**Product**
Spring-opened, one-hand snips with two short, fine-pointed blades, for thread, cloth, paper and soft stems.

**Who and why**
Sewers, crafters and home gardeners make hundreds of small cuts in a session. Many have weak or sore hands, and opening the tool tires them as much as cutting. They also want to work close to a seam without nicking the cloth.

**Cutting**
- At least 30 mm of working edge, cutting right out to the tip
- Shut, the point is no more than 5 mm wide, measured 10 mm back from the tip
- At the tip, the work gets at least the full force of the hand

**Handling**
- Room for four fingers, 75 mm across
- Opens by itself; no more than 85 mm over the open handles
- Closing it empty takes no more than 10 N
- Can be locked shut for the pocket by the thumb, from either face, and freed whether or not the handles are squeezed, each with no more than 10 N
- Locked, the cutting edges are covered

**Size**
- Shut: up to 180 mm long, 55 mm wide and 25 mm thick
- Up to 70 g

**Strength and life**
- Handles and what joins them survive a 150 N squeeze
- 50,000 cuts
- If the blades work loose, the owner can correct them with a household tool
- Used damp, with sap on the blades, at 0 to 40 °C; wiped clean

**Business**
- 200,000 a year
- Middle of the market: cost matters, but a poor cut would sink it

**Maker**
We are a general hand-tool maker with moulding, machining, forging, heat treatment, presswork, welding, grinding, finishing and assembly. Outside suppliers cover castings, fasteners, springs, rubber and coatings.

# The design

**What the hand has to do**

The hardest case is a 150 N squeeze. The hand's force centres about 60 mm behind any pivot, so the squeeze puts roughly 9 N·m through each half. The everyday case is the opposite: hundreds of light cuts, where the return spring must open the tool but cost under 10 N to close.

The tip must get at least the hand's force, and that settles the layout. A one-piece bow, like old thread nippers, is cheap and needs no pivot. But its hinge is at the tail: in a 180 mm tool with the hand 60 mm ahead of the bow, the tip gets a third of the hand's force. Crossed levers do better. I put the centre of the grip 61.5 mm behind the pivot and the tip 54 mm in front, so the tip gets 61.5/54 = 1.14 times the hand, less what the return spring takes. The handles end 106 mm behind the pivot, which makes 160 mm overall.

Steel shanks would be strong, but two bare bars of 10 × 4 mm, 106 mm long, weigh 67 g, nearly the whole allowance. So I use short steel blades in plastic handles.

**Edges that meet at the tip**

Each edge is straight and lies at 5.8° to the centre line, passing 5.9 mm from the pivot. With each half open 12.5°, the edges cross at 5.9/sin 18.3° = 19 mm from the pivot. The crossing then runs out to 54 mm, so 35 mm of edge works. Shut, each edge is 0.45 mm past the centre line at the tip, an overlap of 0.9 mm. Each blade's back stands 0.85 mm out at the tip; at 0.35 mm it would leave the other's edge showing over the last 1.4 mm or so. Ten millimetres back, the shut pair is 4.4 mm wide.

Edges only shear if they press on each other. Each blade therefore gets a set of 0.3° from 10 mm ahead of the pivot, which leans a free tip over by 44 × sin 0.3° = 0.23 mm. The screw presses the pair flat at the pivot and the set loads the edges.

The blade is 420 stainless at about 54 HRC, for sap and damp. At 400,000 a year it is blanked from 1.9 mm strip, pierced, coined to its set, hardened, and ground to 1.8 mm. The blank carries 0.3 mm of stock along the edge, so that grinding removes the punched corner, and its point is left broad until the bevel is ground. Both blades are the same piece, one turned over.

**Holding steel in plastic**

Riveting a handle on would add pieces and a joint that can work loose. I mould 30% glass-filled PA6 round the finished tang, keyed by a 3 mm hole and a half-round notch. The mould parts 0.15 mm behind the blade's inner face, so between the two faces only steel rubs.

At the finger hollow, 31.5 mm behind the pivot, the moment is 150 N × 30 mm = 4.5 N·m. Counting only the hard bar and the core under the grip, with a section modulus of about 85 mm³, I get some 53 MPa, against a strength of about 110 MPa for this nylon when damp, at room temperature.

The grip is a TPE overmould, 2.5 mm thick over the core's crown. The core has a neck and three through holes, so the soft layer is locked in. A hard shoulder stands 4 mm above the finger hollow and keeps the hand off the blades.

**A pivot the owner can set**

A rivet is cheapest, but the owner can't adjust it. A screw and nut adds a piece that can back off. Instead the lower handle's plastic fills its own blade's bore and goes on through the other blade as an 8.3 mm hub, and a bought 4.2 × 13 mm pan-head screw for plastics forms its thread in it. The upper blade's 8.4 mm bore turns on the hub. The hub stops 0.4 mm short of the floor of its recess in the upper cheek, so the screw can draw the blades together.

The worst pivot load comes from cutting at the throat: 150 N plus 150 × 61.5/19, about 640 N. Over 8.3 × 1.65 mm of hub that is 47 MPa. The screw's tip reaches 8 mm from the blades' meeting plane, past the 6.5 mm handle face, so a boss covers it.

**The return spring**

A moulded leaf would save a piece, but it creeps when the tool is stored shut for months. A torsion spring round the pivot wants the room where the blades lie face to face. I use a compression spring 40.5 mm behind the pivot. There its seats move from 9.2 to 26.5 mm apart; at 80 mm they would move 35 mm and need a long, slender spring.

It is 0.63 mm wire, 9 mm outside, with 8 active coils and 35.5 mm free. The rate is Gd⁴/8D³n, about 0.34 N/mm, which gives 3.1 N open and 9 N shut. At the grip, 9 × 40.5/61.5 is 6 N, and I allow 1 N for friction.

The seats tilt as they swing, so the spring bows, by an estimated 2 mm when open. Each end coil is a 0.1 mm press fit on a stud's collar, and the studs taper from 7.8 to 5.7 mm so that the coils clear their tips. The studs are also the closing stop: they meet 0.5° past the locked position. A full empty squeeze puts 228 N there, about 19 MPa averaged over the hollow tip. Lugs beside the pivot stop the opening at 25°.

**Locking from either face**

A loop over the handle ends is simple, but it is 106 mm from the pivot and takes the other hand. The gap between the shut handles is about 15 mm, enough for a slider with a thumb button on each face, 28 mm behind the pivot.

The slider is acetal, in an H section. Long catches always ride behind a rail on the upper handle. Short catches hook 1.5 mm behind a rail on the lower handle, and come free when the slider goes back 3.5 mm. The spring pulls them tight with 9 × 40.5/26 = 14 N. A squeeze of 0.5° lifts them clear by 0.2 mm. A tongue with a round rib clicks into two notches. It is 0.8 mm thick and takes about 2 N to move; at 1 mm it would take 4 N, and bring the thumb to the 10 N limit when the handles aren't squeezed. If someone shuts the tool with the slider forward, a ramp pushes it back, so the cut isn't blocked.

**Putting it together**

1. Mould each handle round its blade, then each grip on its handle.
2. Clip the slider over the upper rail in its forward place, then push it back.
3. Oil the blades, pass the hub through the upper blade with the halves open, and swing them shut.
4. Drive the screw to depth and set it by hand.
5. Open the tool, squeeze the spring and release it over the studs.
6. Cut a test cloth from throat to tip, try the lock, and pack the tool locked.

**Check against the brief**

- Working edge: met, 35 mm. Clean cutting at the very tip: to be tested.
- Point width: met, 4.4 mm.
- Force at the tip: missed for light cuts. The levers give 1.14 times the hand, but spring and friction take about 7 N at the grip, so the work gets the hand's full force only above a squeeze of 7 × 1.14/0.14 = 57 N. The grip must move back 15 mm, which still fits the 180 mm and lowers that to about 6 × 1.42/0.42 = 20 N, but the handles' strength and mass must be worked out again. Any return spring takes its share, so the buyer must say whether lighter cuts may get less.
- Finger room: met, about 85 mm behind the shoulder.
- Opens by itself: to be tested. At the stop the spring gives at most 3.1 N × 38.5 mm = 120 N·mm, less as it bows, against an estimated 65 of friction and weight. An overtightened pivot will open less.
- Open span: met, 75 mm.
- Closing force: met by calculation, about 7 N.
- Lock from either face: met. Thumb force: about 2 N with the handles squeezed. Without a squeeze the catches also rub on both rails, which makes 2 × 14 × 0.2 + 2 = 7.6 N at a friction of 0.2. It stays under 10 N up to a friction of 0.28, so the target is met by calculation; the friction with sap, and whether the slider stays back, must be tested.
- Edges covered when locked: met along the edges, missed at the point. At the tip each edge lies 0.85 − 0.45 = 0.4 mm inside the other blade's back, and it is covered from there to the throat. A full squeeze on the locked tool brings the two about level at the very tip. Play takes an estimated 0.25 mm of the 0.9 mm overlap. The point itself is bare. A moulded cap must cover the point in the pocket; it is one more piece, takes the other hand, and can be lost. The blades taper toward the point and would shed a plain sleeve, so how the cap holds on has to be worked out.
- Size: met, 160 × 46.5 × 18.7 mm, the thickness taken from boss to opposite button.
- Mass: met, 59 g.
- 150 N squeeze: not fully shown. As drawn, the handles see 53 MPa, the hub 47 and the studs 19, against about 110 for damp nylon at room temperature. Its strength at 40 °C, and the stress where it holds the tang, which passes 9 N·m through the edges of a 1.8 mm plate, must be worked out before release; then to be tested.
- 50,000 cuts, and damp use at 0 to 40 °C: to be tested. The spring and screw are drawn in blackened steel, which rusts in the damp; they must change to stainless or get a protective coating first, and a stainless spring's rate must be recalculated.
- Adjustment: met, with a cross-head screwdriver. The useful range is only about 20° of turn, and nylon moves with moisture, so it may need a touch now and then.
- Cost: not costed; pieces, moulds and assembly must be priced at 200,000 a year before release.

I accept some weak spots. The fine points won't bear a full squeeze on anything hard. The edge pressure depends on the set surviving hardening and grinding, so each pair is checked. The spring's free length must be held within about 1 mm, or its coils may catch on the studs. The handles keep some sections near 6 mm and a weld line in the upper cheek, which the moulder must watch. With the tool open and the slider forward, a very hard pinch on the button rims could spread the catches.

The model that follows does not yet have the grip moved back, the cap, or a spring and screw protected from rust, and must not be released without them.

design.py (build123d, millimetres) builds the pieces and their assembly, and ends with product, the parts list, where each made piece names the folder of its shop programs. Its other words: bodies: what moves as one, the first standing still; joins: how the copies of a body hold; joints: a tree, each at 0 in the pose drawn; after: joints that move first; holds_by: the pair that keeps a setting, or hand, or load; stops: copies that meet at the end of a range; followers: pushed along until they touch; springs: their two ends; order: each copy with the way it comes from, and how far; show: about six seconds of the product at work; stands: false if it is held, hung or bolted down; limbs: a latch, tab or flap that bends as part of its piece; yearly: how many are made in a year; spec: the ratings, loads, sizes and flows of such a product; turn: leaves its place by turning.

FILE: design.py
"""Spring-loaded micro-tip snips with a sliding lock, shut and locked.

Each half is built about the pivot: x toward the handle's end, y toward its grip,
z = 0 on the blade's inner face and the cheek above it. The lower half is turned over.
"""
from functools import cache
from math import acos, cos, degrees, radians, sin, sqrt, tan

from build123d import *


# Blade. The fine points are for thread, cloth and soft stems; they don't bear a full squeeze on anything hard.
BLADE_T = 1.8
SET_X, SET_ANGLE = -10, 0.3  # a free blade leans toward its mate from here, so that the edges press
TIP_X, TIP_R, ROOT_X = -54, 0.3, -3
EDGE_TIP, EDGE_ANGLE = Vector(TIP_X, 0.45), 5.8  # shut, the edges have passed each other at the tip
BACK = [(TIP_X, -0.85), (-30, -3.7), (ROOT_X, -5.5)]  # shut, it hides the other blade's edge
BEVEL_ANGLE, BEVEL_L, RUN_OUT = 60, 42, (ROOT_X, 6.9)
FACET, FACET_ANGLE = [(-44, 8), (-60, -1.2)], 16  # thins the point
EYE_D, BORE_D, BORE_CHAMFER, KEY_AT, KEY_D = 13, 8.4, 0.15, (15.2, 11.5), 3
TANG, TANG_R = [(4, -4.6), (9.5, -0.6), (15, 0.7), (19.5, 6), (19.5, 16), (11, 16)], 1
NOTCH_X, NOTCH_Y, NOTCH_D = 7, 6.4, 4.6  # half-round, at the tang's root

# Handle
HALF = 6.5  # half its thickness
DRAFT = 1
PARTING = 0.15  # the plastic stands back from the blade's face
CHEEK_R, ARM_ANGLE = 7.4, 42.5
BAR_Y, BAR_ANGLE = 7.2, 0.9
POCKET, POCKET_TOP = [(0.8, 7.7, 0.6), (3.1, 7.7, 0.6), (3.7, 9.2, 0.6)], 2.5  # cores out the arm


def polar(r, angle):
    return Vector(r, 0).rotate(Axis.Z, angle)


def on_arm(along, r):
    """An arc that touches the slanted front edge."""
    centre = Vector(along, CHEEK_R - r).rotate(Axis.Z, ARM_ANGLE)
    return centre.X, centre.Y, r


def on_bar(along, r):
    """An arc that touches the bar's inner edge."""
    centre = Vector(along, BAR_Y + r).rotate(Axis.Z, BAR_ANGLE)
    return centre.X, centre.Y, r


def inset(arc, by):
    return arc[0], arc[1], arc[2] - by


# The handle's outline is arcs (centre x, y, radius; negative if hollow): at the parting, then on the flat face.
CHEEK = (0, 0, CHEEK_R), (0, 0, 6.2)
ARMPIT = on_bar(22.5, -10), (22.5, -2.4, -11.4)
CHIN = on_arm(15, 2), (8.5, 13.3, 1.3)
NOSE = on_bar(10.6, 5), (10.5, 12.4, 3.4)
HEEL = on_bar(103, 2.8), (93, 11.3, 0.8)
TAIL = (104.8, 12.1, 1.2), (93.8, 11.6, 0.4)
PALM = (61.5, -77.7, 100), (61.5, -83.5, 100)
THROAT = (31.5, 47.2, -28), (31.5, 42.5, -28)
SHOULDER = on_arm(24.9, 3.5), (15.5, 16.3, 2.5)

# Grip, and the core under it
SEAM, GRIP_ANGLE, GRIP_NOSE_R = [(5.7, 10.8), (60, 12.2), (110, 12.5)], 40.5, 2.2
LAYER, CROWN, CORE_HALF, NECK_HALF = 2.5, 3.2, 3.5, 1.6
CORE = [((8.5, 12, 2.2), (8.7, 12, 1.9)), ((96, 12.2, 1.5), (93.5, 11.7, 0.8)),
        (inset(PALM[0], LAYER), (61.5, -80, 97.5)), (inset(THROAT[0], LAYER), (31.5, 45.5, -30.5)),
        ((15.5, 18.5, 2), (15.3, 17, 2))]
NECK = [(22.5, 12, 2), (99, 12.5, 2), inset(PALM[0], LAYER + CROWN), inset(THROAT[0], LAYER + CROWN)]
KEYS_AT, KEYS_PITCH, KEYS_COUNT, KEYS_D = (62, 14.1), 11, 3, 2.5

# Land inside the bar, with stops, rail and spring seat
LAND_HALF, WEB_HALF, LAND_ROOT = 5, 1.6, 9.5
OPENING, STOP_ANGLE, STOP_R = 25, 37, 9.1
LUG_R, LUG_ROOT_R, LUG_ANGLE, LUG_HEEL = 10.7, 8.5, 22, (-4, -5.9)
LAND_R, LAND_END, APRON_R, APRON_END = 13.3, (15.3, 1.7), 14.6, (16.1, -0.4)
GROOVE_X, SEAT_Y, SEAT_END = 20.5, 4.6, 45.7
UPPER_SEAT_X, SEAT_LEAN, LOWER_SEAT_X, LONG_RAIL_END = 36.3, 27, 33, 34.7
RAIL_Y, HOOK_Y, POST_Y, POST_T = 1, 4.7, -3.8, 1
SHORT_RAIL_Y, SHORT_RAIL_END, RAMP_L = 1.4, 27.8, 3
LEAD_L, LEAD_H = 0.7, 0.4  # lead-in for the short catch
SQUEEZE = 0.5  # degrees past the locked pose at which the studs meet; this lifts the spring's load off the catches
STUD_TIP_D, COLLAR_H, COLLAR_TIGHT = 5.7, 1, 0.1  # the spring's end coil is a push fit on the stud's collar
STUD_BORE_D, STUD_BORE_DEPTH = 4.1, 10  # cores out stud and seat

# Pivot, for a pan-head screw for plastics, 4.2 x 13, with no nut or washer, as is usual in moulded snips.
# It is run in to a depth, then adjusted by hand to set the blades' pressure; the thread that it forms grips it.
SCREW_D, SCREW_L, HEAD_D, HEAD_H, CROSS_D, CROSS_TURN = 4.2, 13, 8, 3.5, 4.6, -20
COUNTERBORE_D, MOUTH = 8.4, 0.5
HEAD_Z, CLEAR_D, PILOT_D, PILOT_DEPTH = 5, 4.5, 3.4, 11.7
HUB_D, HUB_H, HUB_CHAMFER = BORE_D - 0.1, 2.9, 0.3
HUB_GAP = 0.4  # over the hub: room for the screw to draw the blades together
BOSS_D, BOSS_H, BOSS_R = 11.5, 3.5, 1.5

# Lock slider
PAD_X, PAD_R, DOME_R, NOSE_R, CORNER_R = 28, 6.8, 5.3, 2.5, 2
PLATE = [(14, 0), (20.2, 6.3), (PAD_X, 6.4)]
PLATE_TOP, RIM_Z, DOME_Z, PAD_TOP, ROUND = 7.3, 7.7, 8.2, 8.7, 0.8
SIDE_PLAY, BRIDGE_PLAY, CATCH_PLAY = 0.1, 0.15, 0.02  # the spring keeps both catches on their rails
EASE_H, EASE_ANGLE = 0.8, 25  # chamfer round the plates' inner faces, which leads them over lands and seats
TRAVEL = 3.5
LONG_BITE, LONG_END, CATCH_LAND, CATCH_Y = 0.7, 30.5, 0.3, 6.1
SHORT_BITE, SHORT_X, SHORT_END = 1.5, SHORT_RAIL_END + 0.2 - TRAVEL, 28.5
BRIDGE_X, BRIDGE_END, BRIDGE_T, LEDGE_X, LEDGE_T = 26, 29.7, 2.8, 19, 1
TONGUE_W, TONGUE_T, SLIT, RIB_W = 6.4, 0.8, 1, 1.8  # a thicker tongue is too stiff for the thumb
DETENT_X, DETENT_H = 17.3, 0.4  # the round rib seats on both flanks of a V-notch
PRELOAD = 0.25  # the tongue still presses in a notch when the slider has tipped in its play

# Spring
SPRING_X, SPRING_D = 40.5, 9  # the end coils are as wide as the rest
WIRE_D, COILS, FREE_LENGTH = 0.63, 8, 35.5  # a longer spring bows out, and its coils get between the studs' tips

BEVEL = [RUN_OUT, *(tuple(EDGE_TIP + polar(along, EDGE_ANGLE))[:2] for along in (BEVEL_L, -5))]
# The long rail ends in a post, which stops the unlocked slider and backs its plates, so that a pinch can't rock them open
POST_X = BRIDGE_END + TRAVEL
LONG_RAIL = [(APRON_END[0], RAIL_Y), (POST_X, RAIL_Y), (POST_X, POST_Y), (POST_X + POST_T, POST_Y),
             (LONG_RAIL_END, -RAIL_Y), (LONG_RAIL_END, HOOK_Y)]
# The short rail ends in a ramp, which pushes the slider back if the handles are shut with it forward
SHORT_RAIL = [(APRON_END[0], SHORT_RAIL_Y), (SHORT_RAIL_END - RAMP_L, SHORT_RAIL_Y),
              (SHORT_RAIL_END, HOOK_Y - LEAD_H), (SHORT_RAIL_END - LEAD_L, HOOK_Y)]
STUD_Y = (SPRING_X + STUD_TIP_D / 2) * tan(radians(SQUEEZE / 2))
STUD_TIP = Location((SPRING_X, STUD_Y, PARTING), (-90, 0, 0))
UPRIGHT = (Align.CENTER, Align.CENTER, Align.MIN)


def outline(arcs):
    """The face inside arcs that are joined anticlockwise by their common tangents."""
    with BuildLine():
        lines = []
        for (x0, y0, r0), (x1, y1, r1) in zip(arcs, arcs[1:] + arcs[:1]):
            span = Vector(x1 - x0, y1 - y0)
            out = span.normalized().rotate(Axis.Z, -degrees(acos((r0 - r1) / span.length)))
            lines.append(Line(Vector(x0, y0) + out * r0, Vector(x1, y1) + out * r1, mode=Mode.PRIVATE))
        rounds = [TangentArc(a @ 1, b @ 0, tangent=a % 1) for a, b in zip(lines, lines[1:] + lines[:1])]
    return Face(Wire([e.edge() for pair in zip(lines, rounds) for e in pair]))


def pillow(arcs, top):
    """One side of a moulding: it leaves the parting with draft and rounds over into its flat face at top."""
    with BuildPart() as side:
        for turn in map(radians, range(0, 91, 15)):
            share = 0.9 * (1 - cos(turn)) + 0.1 * sin(turn)
            with BuildSketch(Plane.XY.offset(PARTING + (top - PARTING) * sin(turn))):
                add(outline([[a + (b - a) * share for a, b in zip(rim, flat)] for rim, flat in arcs]))
        loft()
    return side.part


def raise_to(sketch, *tops, draft=DRAFT, mode=Mode.ADD):
    """Extrudes a sketch from the parting to each of the heights, with draft."""
    for top in tops:
        extrude(Pos(Z=PARTING) * sketch, abs(top - PARTING), dir=(0, 0, top - PARTING), taper=draft, mode=mode)


@cache
def blade_outline():
    notch = Vector(NOTCH_X, NOTCH_Y)
    with BuildSketch() as blank:
        with BuildLine():
            ThreePointArc(*BACK)
            Polyline(BACK[-1], EDGE_TIP + polar(-TIP_X, EDGE_ANGLE), EDGE_TIP, BACK[0])
        make_face()
        fillet(blank.vertices().group_by(Axis.X)[0], TIP_R)
        Circle(EYE_D / 2)
        with BuildLine():
            Polyline(notch, (0, NOTCH_Y), *TANG, notch + (0, NOTCH_D))
            TangentArc(notch, notch + (0, NOTCH_D), tangent=(1, 0))
        make_face()
        fillet([v for v in blank.vertices() if v.X > -EYE_D and Vector(v) != notch], TANG_R)
    return blank.sketch


@cache
def make_blade():
    # Drawn flat, as the screw presses the pair together; with their set they touch at edge and eye only
    with BuildPart() as blade:
        with BuildSketch():
            add(blade_outline())
            Circle(BORE_D / 2, mode=Mode.SUBTRACT)
            with Locations(KEY_AT):
                Circle(KEY_D / 2, mode=Mode.SUBTRACT)
        extrude(amount=BLADE_T)
        chamfer(blade.edges().group_by(Axis.Z)[0].filter_by(GeomType.CIRCLE).sort_by_distance((0, 0))[0], BORE_CHAMFER)
        for edge, angle in ((BEVEL, BEVEL_ANGLE), (FACET, FACET_ANGLE)):
            with BuildSketch():
                Polygon(*edge[::-1], (edge[-1][0], EYE_D), align=None)
            extrude(amount=BLADE_T, taper=angle - 90, mode=Mode.SUBTRACT)
    return blade.part


@cache
def handle_body():
    """The outer form of handle and grip together: the cheek on one side, a round nose on the other."""
    bar = [HEEL, TAIL, PALM, THROAT, SHOULDER]
    with BuildPart() as body:
        add(pillow([*bar, CHEEK, ARMPIT], HALF))
        add(pillow([*bar, CHIN, NOSE], -HALF))
    return body.part


@cache
def grip_zone():
    """All that lies beyond the seam between hard and soft."""
    with BuildSketch() as zone:
        with BuildLine():
            seam = ThreePointArc(*SEAM)
            Polyline(seam @ 1, seam @ 1 + (0, 20), seam @ 0 + polar(30, GRIP_ANGLE), seam @ 0)
        make_face()
        fillet(zone.vertices().sort_by(Axis.X)[0], GRIP_NOSE_R)
    with BuildPart() as room:
        raise_to(zone.sketch, HALF + 1, -HALF - 1, draft=-DRAFT)
    return room.part


@cache
def grip_core():
    # A necked and pierced rib that keys the grip
    with BuildPart() as core:
        for side in (1, -1):
            add(pillow(CORE, side * CORE_HALF))
        for side in (1, -1):
            with BuildSketch(Plane.XY.offset(side * NECK_HALF)):
                add(outline(NECK))
            extrude(amount=HALF, dir=(0, 0, side), taper=-3 * DRAFT, mode=Mode.SUBTRACT)
        with Locations(KEYS_AT), GridLocations(KEYS_PITCH, 0, KEYS_COUNT, 1):
            Hole(KEYS_D / 2)
    return core.part


def rail_plan(rail, seat_x, lean, notches):
    """Opening stop, lock rail with its groove and detent notches, and spring seat."""
    stop = polar(STOP_R, STOP_ANGLE)
    with BuildSketch() as plan:
        with BuildLine():
            RadiusArc(stop, LAND_END, -LAND_R)
            Polyline(LAND_END, *rail, (GROOVE_X, HOOK_Y), (GROOVE_X, LAND_ROOT), stop * LAND_ROOT / stop.Y, stop)
        make_face()
        Polygon((seat_x, SEAT_Y), (SEAT_END, SEAT_Y), (SEAT_END, LAND_ROOT),
                (seat_x - (LAND_ROOT - SEAT_Y) * tan(radians(lean)), LAND_ROOT), align=None)
        for x in notches:
            with Locations((x, RAIL_Y)):
                RegularPolygon(DETENT_H + (sqrt(2) - 1) * RIB_W / 2, 4, mode=Mode.SUBTRACT)
    return plan.sketch


def apron():
    """The step beside the cheek, with the lug that meets the other handle's stop."""
    face = -STOP_ANGLE - OPENING
    with BuildSketch() as plan:
        with BuildLine():
            lug = CenterArc((0, 0), LUG_R, face - LUG_ANGLE, LUG_ANGLE)
            Line(lug @ 1, polar(LUG_ROOT_R, face))
            RadiusArc(polar(LUG_ROOT_R, face), APRON_END, APRON_R)
            Polyline(APRON_END, (APRON_END[0], LAND_ROOT - 1), LUG_HEEL, lug @ 0)
        make_face()
    return plan.sketch


def stud_bore():
    with BuildPart(STUD_TIP) as bore:
        Cone(STUD_BORE_D / 2, STUD_BORE_D / 2 - STUD_BORE_DEPTH * tan(radians(DRAFT)), STUD_BORE_DEPTH, align=UPRIGHT)
    return bore.part


def pilot_hole():
    with BuildPart(Plane.XY.offset(-HUB_H)) as hole:
        Cone(PILOT_D / 2, PILOT_D / 2 - PILOT_DEPTH * tan(radians(0.6 * DRAFT)), PILOT_DEPTH, align=UPRIGHT)
    return hole.part


def hub_recess():
    with BuildPart() as recess:
        Cylinder(BORE_D / 2, HUB_H + HUB_GAP, align=UPRIGHT)
        chamfer(recess.edges().group_by(Axis.Z)[-1], HUB_CHAMFER)
    return recess.part


def land(rail, seat_x, lean=0, notches=()):
    """All that stands inside the bar."""
    with BuildSketch() as web:  # floor of the groove behind the rail
        Polygon((GROOVE_X - 1, HOOK_Y - 1), (SHORT_RAIL_END - RAMP_L, HOOK_Y - 1), (BRIDGE_END, SEAT_Y),
                (SPRING_X, SEAT_Y), (SPRING_X, LAND_ROOT), (GROOVE_X - 1, LAND_ROOT), align=None)
    collar, height = (SPRING_D + COLLAR_TIGHT) / 2 - WIRE_D, SEAT_Y - STUD_Y
    with BuildPart() as part:
        raise_to(rail_plan(rail, seat_x, lean, notches), LAND_HALF, -LAND_HALF)
        raise_to(web.sketch, WEB_HALF, -WEB_HALF)
        raise_to(apron(), LAND_HALF)
        with BuildSketch(Plane.XY.offset(PARTING)), Locations((SPRING_X, STUD_Y)):  # spring stud
            Polygon((0, 0), (STUD_TIP_D / 2, 0), (collar, height - COLLAR_H), (collar, height + 0.5), (0, height + 0.5), align=None)
        revolve(axis=Axis(STUD_TIP))
    return part.part


def upper_land():
    return land(LONG_RAIL, UPPER_SEAT_X, SEAT_LEAN, (DETENT_X, DETENT_X + TRAVEL))


def lower_land():
    return land(SHORT_RAIL, LOWER_SEAT_X)


def handle(its_land):
    """What the two handles share."""
    with BuildPart() as part:
        add(handle_body())
        add(grip_zone(), mode=Mode.SUBTRACT)
        add(grip_core())
        add(its_land)
        raise_to(outline(POCKET), POCKET_TOP, draft=3 * DRAFT, mode=Mode.SUBTRACT)
        add(stud_bore(), mode=Mode.SUBTRACT)
    return part.part


@cache
def upper_form():
    with BuildPart() as part:
        add(handle(upper_land()))
        add(hub_recess(), mode=Mode.SUBTRACT)
        with Locations((0, 0, HALF)):
            CounterBoreHole(CLEAR_D / 2, COUNTERBORE_D / 2, HALF - HEAD_Z)
        chamfer(part.faces().filter_by(Plane.XY).sort_by(Axis.Z)[-1].inner_wires()[0].edges(), MOUTH)
    return part.part


@cache
def lower_form():
    with BuildPart() as part:
        add(handle(lower_land()))
        Cylinder(BORE_D / 2 + BORE_CHAMFER, BLADE_T, align=UPRIGHT)  # fills its own blade's bore
        with BuildSketch():  # hub on which the other blade turns
            Circle(HUB_D / 2)
        extrude(amount=-HUB_H)
        chamfer(part.edges(Select.LAST).group_by(Axis.Z)[0], HUB_CHAMFER)
        with BuildSketch(Plane.XY.offset(HALF)):  # boss over the screw's tip
            Circle(BOSS_D / 2)
        extrude(amount=BOSS_H, taper=30)
        fillet(part.edges().group_by(Axis.Z)[-1], BOSS_R)
        add(pilot_hole(), mode=Mode.SUBTRACT)
    return part.part


def round_blade(form):
    """A handle as it is moulded round the tang."""
    with BuildPart() as part:
        add(form)
        add(make_blade(), mode=Mode.SUBTRACT)
    return part.part


def make_upper_handle():
    return round_blade(upper_form())


def make_lower_handle():
    return round_blade(lower_form())


@cache
def make_grip():
    with BuildPart() as grip:
        add(handle_body())
        add(grip_zone(), mode=Mode.INTERSECT)
        add(grip_core(), mode=Mode.SUBTRACT)
    return grip.part


def drafted(size, z):
    """Where a wall of the land stands at height z."""
    return size - (z - PARTING) * tan(radians(DRAFT))


@cache
def make_slider():
    inner, eased, root = LAND_HALF + SIDE_PLAY, LAND_HALF + EASE_H, PLATE_TOP - 1
    reach, top = PAD_X - PLATE[0][0], RAIL_Y - BRIDGE_PLAY
    with BuildPart() as slider:
        # thumb plate with its nose
        with BuildSketch(Plane.XY.offset(eased)) as plate:
            Polygon(*PLATE[::-1], *[(x, -y) for x, y in PLATE[1:]], align=None)
            fillet(plate.vertices().group_by(Axis.X)[1], CORNER_R)
            fillet(plate.vertices().group_by(Axis.X)[0], NOSE_R)
        extrude(amount=PLATE_TOP - eased)
        fillet(slider.edges().group_by(Axis.Z)[-1], ROUND)
        extrude(plate.sketch, -EASE_H, taper=90 - EASE_ANGLE)
        # round pad: a rim about a low dome
        with BuildSketch(Plane.XZ.shift_origin((PAD_X, 0, 0))):
            with BuildLine():
                wall = Line((PAD_R, eased), (PAD_R - 0.1, RIM_Z))
                TangentArc(wall @ 1, (DOME_R, DOME_Z), tangent=wall % 1)
                TangentArc((0, PAD_TOP), (DOME_R, DOME_Z), tangent=(1, 0))
                Polyline((0, PAD_TOP), (0, LAND_HALF), (PAD_R - EASE_H / tan(radians(EASE_ANGLE)), LAND_HALF), wall @ 0)
            make_face()
        revolve(axis=Axis((PAD_X, 0, 0), (0, 0, 1)))
        # inner face, drafted both ways from the pad's centre
        with BuildSketch(Plane.XZ), Locations((PAD_X, inner)):
            Polygon((0, -inner), polar(reach, 0.6 * DRAFT), (0, 0), polar(reach, 180 - 0.6 * DRAFT), align=None)
        extrude(amount=reach, both=True, mode=Mode.SUBTRACT)
        # long catch: clips once over the upper rail and rides on it; its front end stops at the groove's
        tip = LAND_HALF - LONG_BITE
        start, hook = drafted(GROOVE_X, tip), drafted(HOOK_Y, tip) + CATCH_PLAY
        with BuildSketch(Plane.YZ.offset(start)):
            Polygon((hook, root), (hook, tip), (hook + CATCH_LAND, tip), (CATCH_Y, inner + SIDE_PLAY), (CATCH_Y, root), align=None)
        extrude(amount=LONG_END - start)
        # short catch: slides in behind the lower rail
        tip = LAND_HALF - SHORT_BITE
        with Locations((SHORT_X, -CATCH_Y, tip)):
            Box(SHORT_END - SHORT_X, CATCH_Y - drafted(HOOK_Y, tip) - CATCH_PLAY, root - tip, align=Align.MIN)
        # ledge beside the tongue: bears under the rail and keeps the slider from tipping
        with Locations((LEDGE_X, top - LEDGE_T, TONGUE_W / 2 + SLIT)):
            Box(BRIDGE_X - LEDGE_X, LEDGE_T, root - TONGUE_W / 2 - SLIT, align=Align.MIN)
        mirror(about=Plane.XY)
        # bridge between the plates, and the detent tongue that springs from it
        with BuildSketch(), Locations(((BRIDGE_X + BRIDGE_END) / 2, top - BRIDGE_T / 2)):
            Rectangle(BRIDGE_END - BRIDGE_X, BRIDGE_T)
        extrude(amount=root, both=True)
        with BuildSketch() as tongue:
            with BuildLine():
                rib = SagittaArc((DETENT_X - RIB_W / 2, top), (DETENT_X + RIB_W / 2, top), RAIL_Y + DETENT_H + PRELOAD - top)
                Polyline(rib @ 1, (BRIDGE_END, top), (BRIDGE_END, top - BRIDGE_T), (BRIDGE_X, top - BRIDGE_T),
                         (BRIDGE_X, top - TONGUE_T), rib @ 0 - (0, TONGUE_T), rib @ 0)
            make_face()
            fillet(tongue.vertices().sort_by_distance((BRIDGE_X, top - TONGUE_T))[0], ROUND / 2)
        extrude(amount=TONGUE_W / 2, both=True)
    return slider.part

def make_spring():
    with BuildPart() as spring:
        with BuildSketch():
            Circle(SPRING_D / 2)
            Circle(SPRING_D / 2 - WIRE_D, mode=Mode.SUBTRACT)
        extrude(amount=2 * SEAT_Y)
    return spring.part


def make_screw():
    with BuildPart() as screw:
        with BuildSketch(Plane.XZ):
            with BuildLine():
                side = Polyline((0, HEAD_H), (0, -SCREW_L), (0.1 * SCREW_D, -SCREW_L), (SCREW_D / 2, 0.8 * SCREW_D - SCREW_L),
                                (SCREW_D / 2, 0), (HEAD_D / 2, 0), (HEAD_D / 2, HEAD_D / 4))
                TangentArc(side @ 0, side @ 1, tangent=(1, 0))
            make_face()
        revolve(axis=Axis.Z)
        for turn in (CROSS_TURN, CROSS_TURN + 90):  # cross recess
            with BuildSketch(Plane.XZ.rotated((0, 0, turn))):
                Polygon((-CROSS_D / 2, HEAD_H), (-0.6, 1), (0.6, 1), (CROSS_D / 2, HEAD_H), align=None)
            extrude(amount=0.5, both=True, mode=Mode.SUBTRACT)
    return screw.part

PIVOT_Z = SHOULDER[0][1] + SHOULDER[0][2]
UPPER = Location((0, 0, PIVOT_Z), (90, 0, 0))
LOWER = UPPER * Rot(180, 0, 0)

if __name__ == "__main__":
    assembly = Compound(children=[
        LOWER * make_blade(),  # Blade-1
        LOWER * make_lower_handle(),  # Lower handle-1
        LOWER * make_grip(),  # Grip-1
        UPPER * make_blade(),  # Blade-2
        UPPER * make_upper_handle(),  # Upper handle-1
        UPPER * make_grip(),  # Grip-2
        UPPER * make_slider(),  # Lock slider-1
        UPPER * Pos(Z=HEAD_Z) * make_screw(),  # Pivot screw-1
        Pos(SPRING_X, 0, PIVOT_Z - SEAT_Y) * make_spring(),  # Spring-1
    ])

product = {
    "name": "Spring-loaded micro-tip snips",
    "yearly": 200000,
    "pieces": {
        "Blade": {"folder": "blade", "material": "stainless steel 420", "finish": "blackened steel"},
        "Upper handle": {"folder": "upper_handle", "material": "PA6-GF30", "finish": "#eee8e0 plastic"},
        "Lower handle": {"folder": "lower_handle", "material": "PA6-GF30", "finish": "#eee8e0 plastic"},
        "Grip": {"folder": "grip", "material": "TPE", "finish": "#ec7c20 plastic"},
        "Lock slider": {"folder": "lock_slider", "material": "acetal (POM)", "finish": "#ea811c plastic"},
        "Spring": {"folder": "spring", "material": "spring steel", "finish": "blackened steel"},
        "Pivot screw": {"bought": f"TAPPING {SCREW_D}x{SCREW_L}", "finish": "blackened steel"},
    },
    "bodies": {
        "lower": ["Lower handle-1", "Blade-1", "Grip-1", "Pivot screw-1"],
        "upper": ["Upper handle-1", "Blade-2", "Grip-2"],
        "slider": ["Lock slider-1"],
    },
    "joins": [
        ["Lower handle-1", "Blade-1", "overmould"], ["Grip-1", "Lower handle-1", "overmould"],
        ["Upper handle-1", "Blade-2", "overmould"], ["Grip-2", "Upper handle-1", "overmould"],
        ["Lock slider-1", "Upper handle-1", "snap"],  # not fixed: it snaps over the long rail and slides on it
    ],
    "joints": [
        {"name": "open", "type": "hinge", "on": "lower", "moves": "upper", "at": [0, 0, PIVOT_Z], "axis": [0, -1, 0],
         "range": [-SQUEEZE, OPENING], "after": {"lock": TRAVEL}, "holds_by": ["Lock slider-1", "Lower handle-1"]},
        {"name": "lock", "type": "slide", "on": "upper", "moves": "slider", "at": [PAD_X, 0, PIVOT_Z], "axis": [1, 0, 0],
         "range": [0, TRAVEL], "holds_by": ["detent", "Upper handle-1"]},
    ],
    "limbs": [{"name": "detent", "of": "Lock slider-1", "at": [BRIDGE_X, 0, PIVOT_Z], "axis": [0, -1, 0], "range": [0, 5],
               "box": [[DETENT_X - 2, -2, -TONGUE_W / 2 - 0.2], [BRIDGE_X - 0.1, 2, TONGUE_W / 2 + 0.2]]}],
    "followers": [{"joint": "detent", "between": ["detent", "Upper handle-1"], "toward": -1}],
    "stops": [
        {"joint": "open", "at": -SQUEEZE, "between": ["Upper handle-1", "Lower handle-1"]},
        {"joint": "open", "at": OPENING, "between": ["Upper handle-1", "Lower handle-1"]},
        {"joint": "lock", "at": 0, "between": ["Lock slider-1", "Upper handle-1"]},
        {"joint": "lock", "at": TRAVEL, "between": ["Lock slider-1", "Upper handle-1"]},
    ],
    "springs": [{"copy": "Spring-1", "from": ["lower", [SPRING_X, 0, PIVOT_Z - SEAT_Y]], "to": ["upper", [SPRING_X, 0, PIVOT_Z + SEAT_Y]]}],
    "order": [
        # handles and grips don't come from a side: each is moulded in place on the piece before it
        {"put": ["Blade-2"]},
        {"put": ["Upper handle-1"], "from": [0, -1, 0], "travel": 20},
        {"put": ["Grip-2"], "from": [0, 0, 1], "travel": 20},
        # the slider is clipped on in its forward place, where its plates are clear of the post
        {"put": ["Lock slider-1"], "from": [0, 0, -1], "travel": 20},
        {"group": "lower half", "steps": [
            {"put": ["Blade-1"]},
            {"put": ["Lower handle-1"], "from": [0, 1, 0], "travel": 20},
            {"put": ["Grip-1"], "from": [0, 0, -1], "travel": 20},
        ]},
        # the slider is pushed back for this step: the hub goes in with the halves open, and they swing shut
        {"put": ["@lower half"], "from": [0, 1, 0], "travel": 25,
         "turn": {"at": [0, 0, PIVOT_Z], "axis": [0, 1, 0], "angle": OPENING - 1}},
        {"put": ["Pivot screw-1"], "from": [0, -1, 0], "travel": 15},
        # the spring goes in with the tool unlocked and open: squeezed, then let go over the studs
        {"put": ["Spring-1"], "from": [1, 0, 0], "travel": 80},
    ],
    "show": [
        {"move": {"lock": TRAVEL}, "seconds": 1},
        {"move": {"open": OPENING}, "seconds": 1}, {"move": {"open": 0}, "seconds": 1},
        {"move": {"open": OPENING}, "seconds": 1}, {"move": {"open": 0}, "seconds": 1},
        {"move": {"lock": 0}, "seconds": 1},
    ],
    "stands": False,
    "spec": {"size": [160, 19, 46.5], "grams": 59,
             "loads": [{"on": "Grip-2", "newtons": 150, "way": [0, 0, -1], "at": [PALM[0][0], 0, PIVOT_Z + PALM[0][1] + PALM[0][2]]},
                       {"joint": "lock", "newtons": 60}]},
}
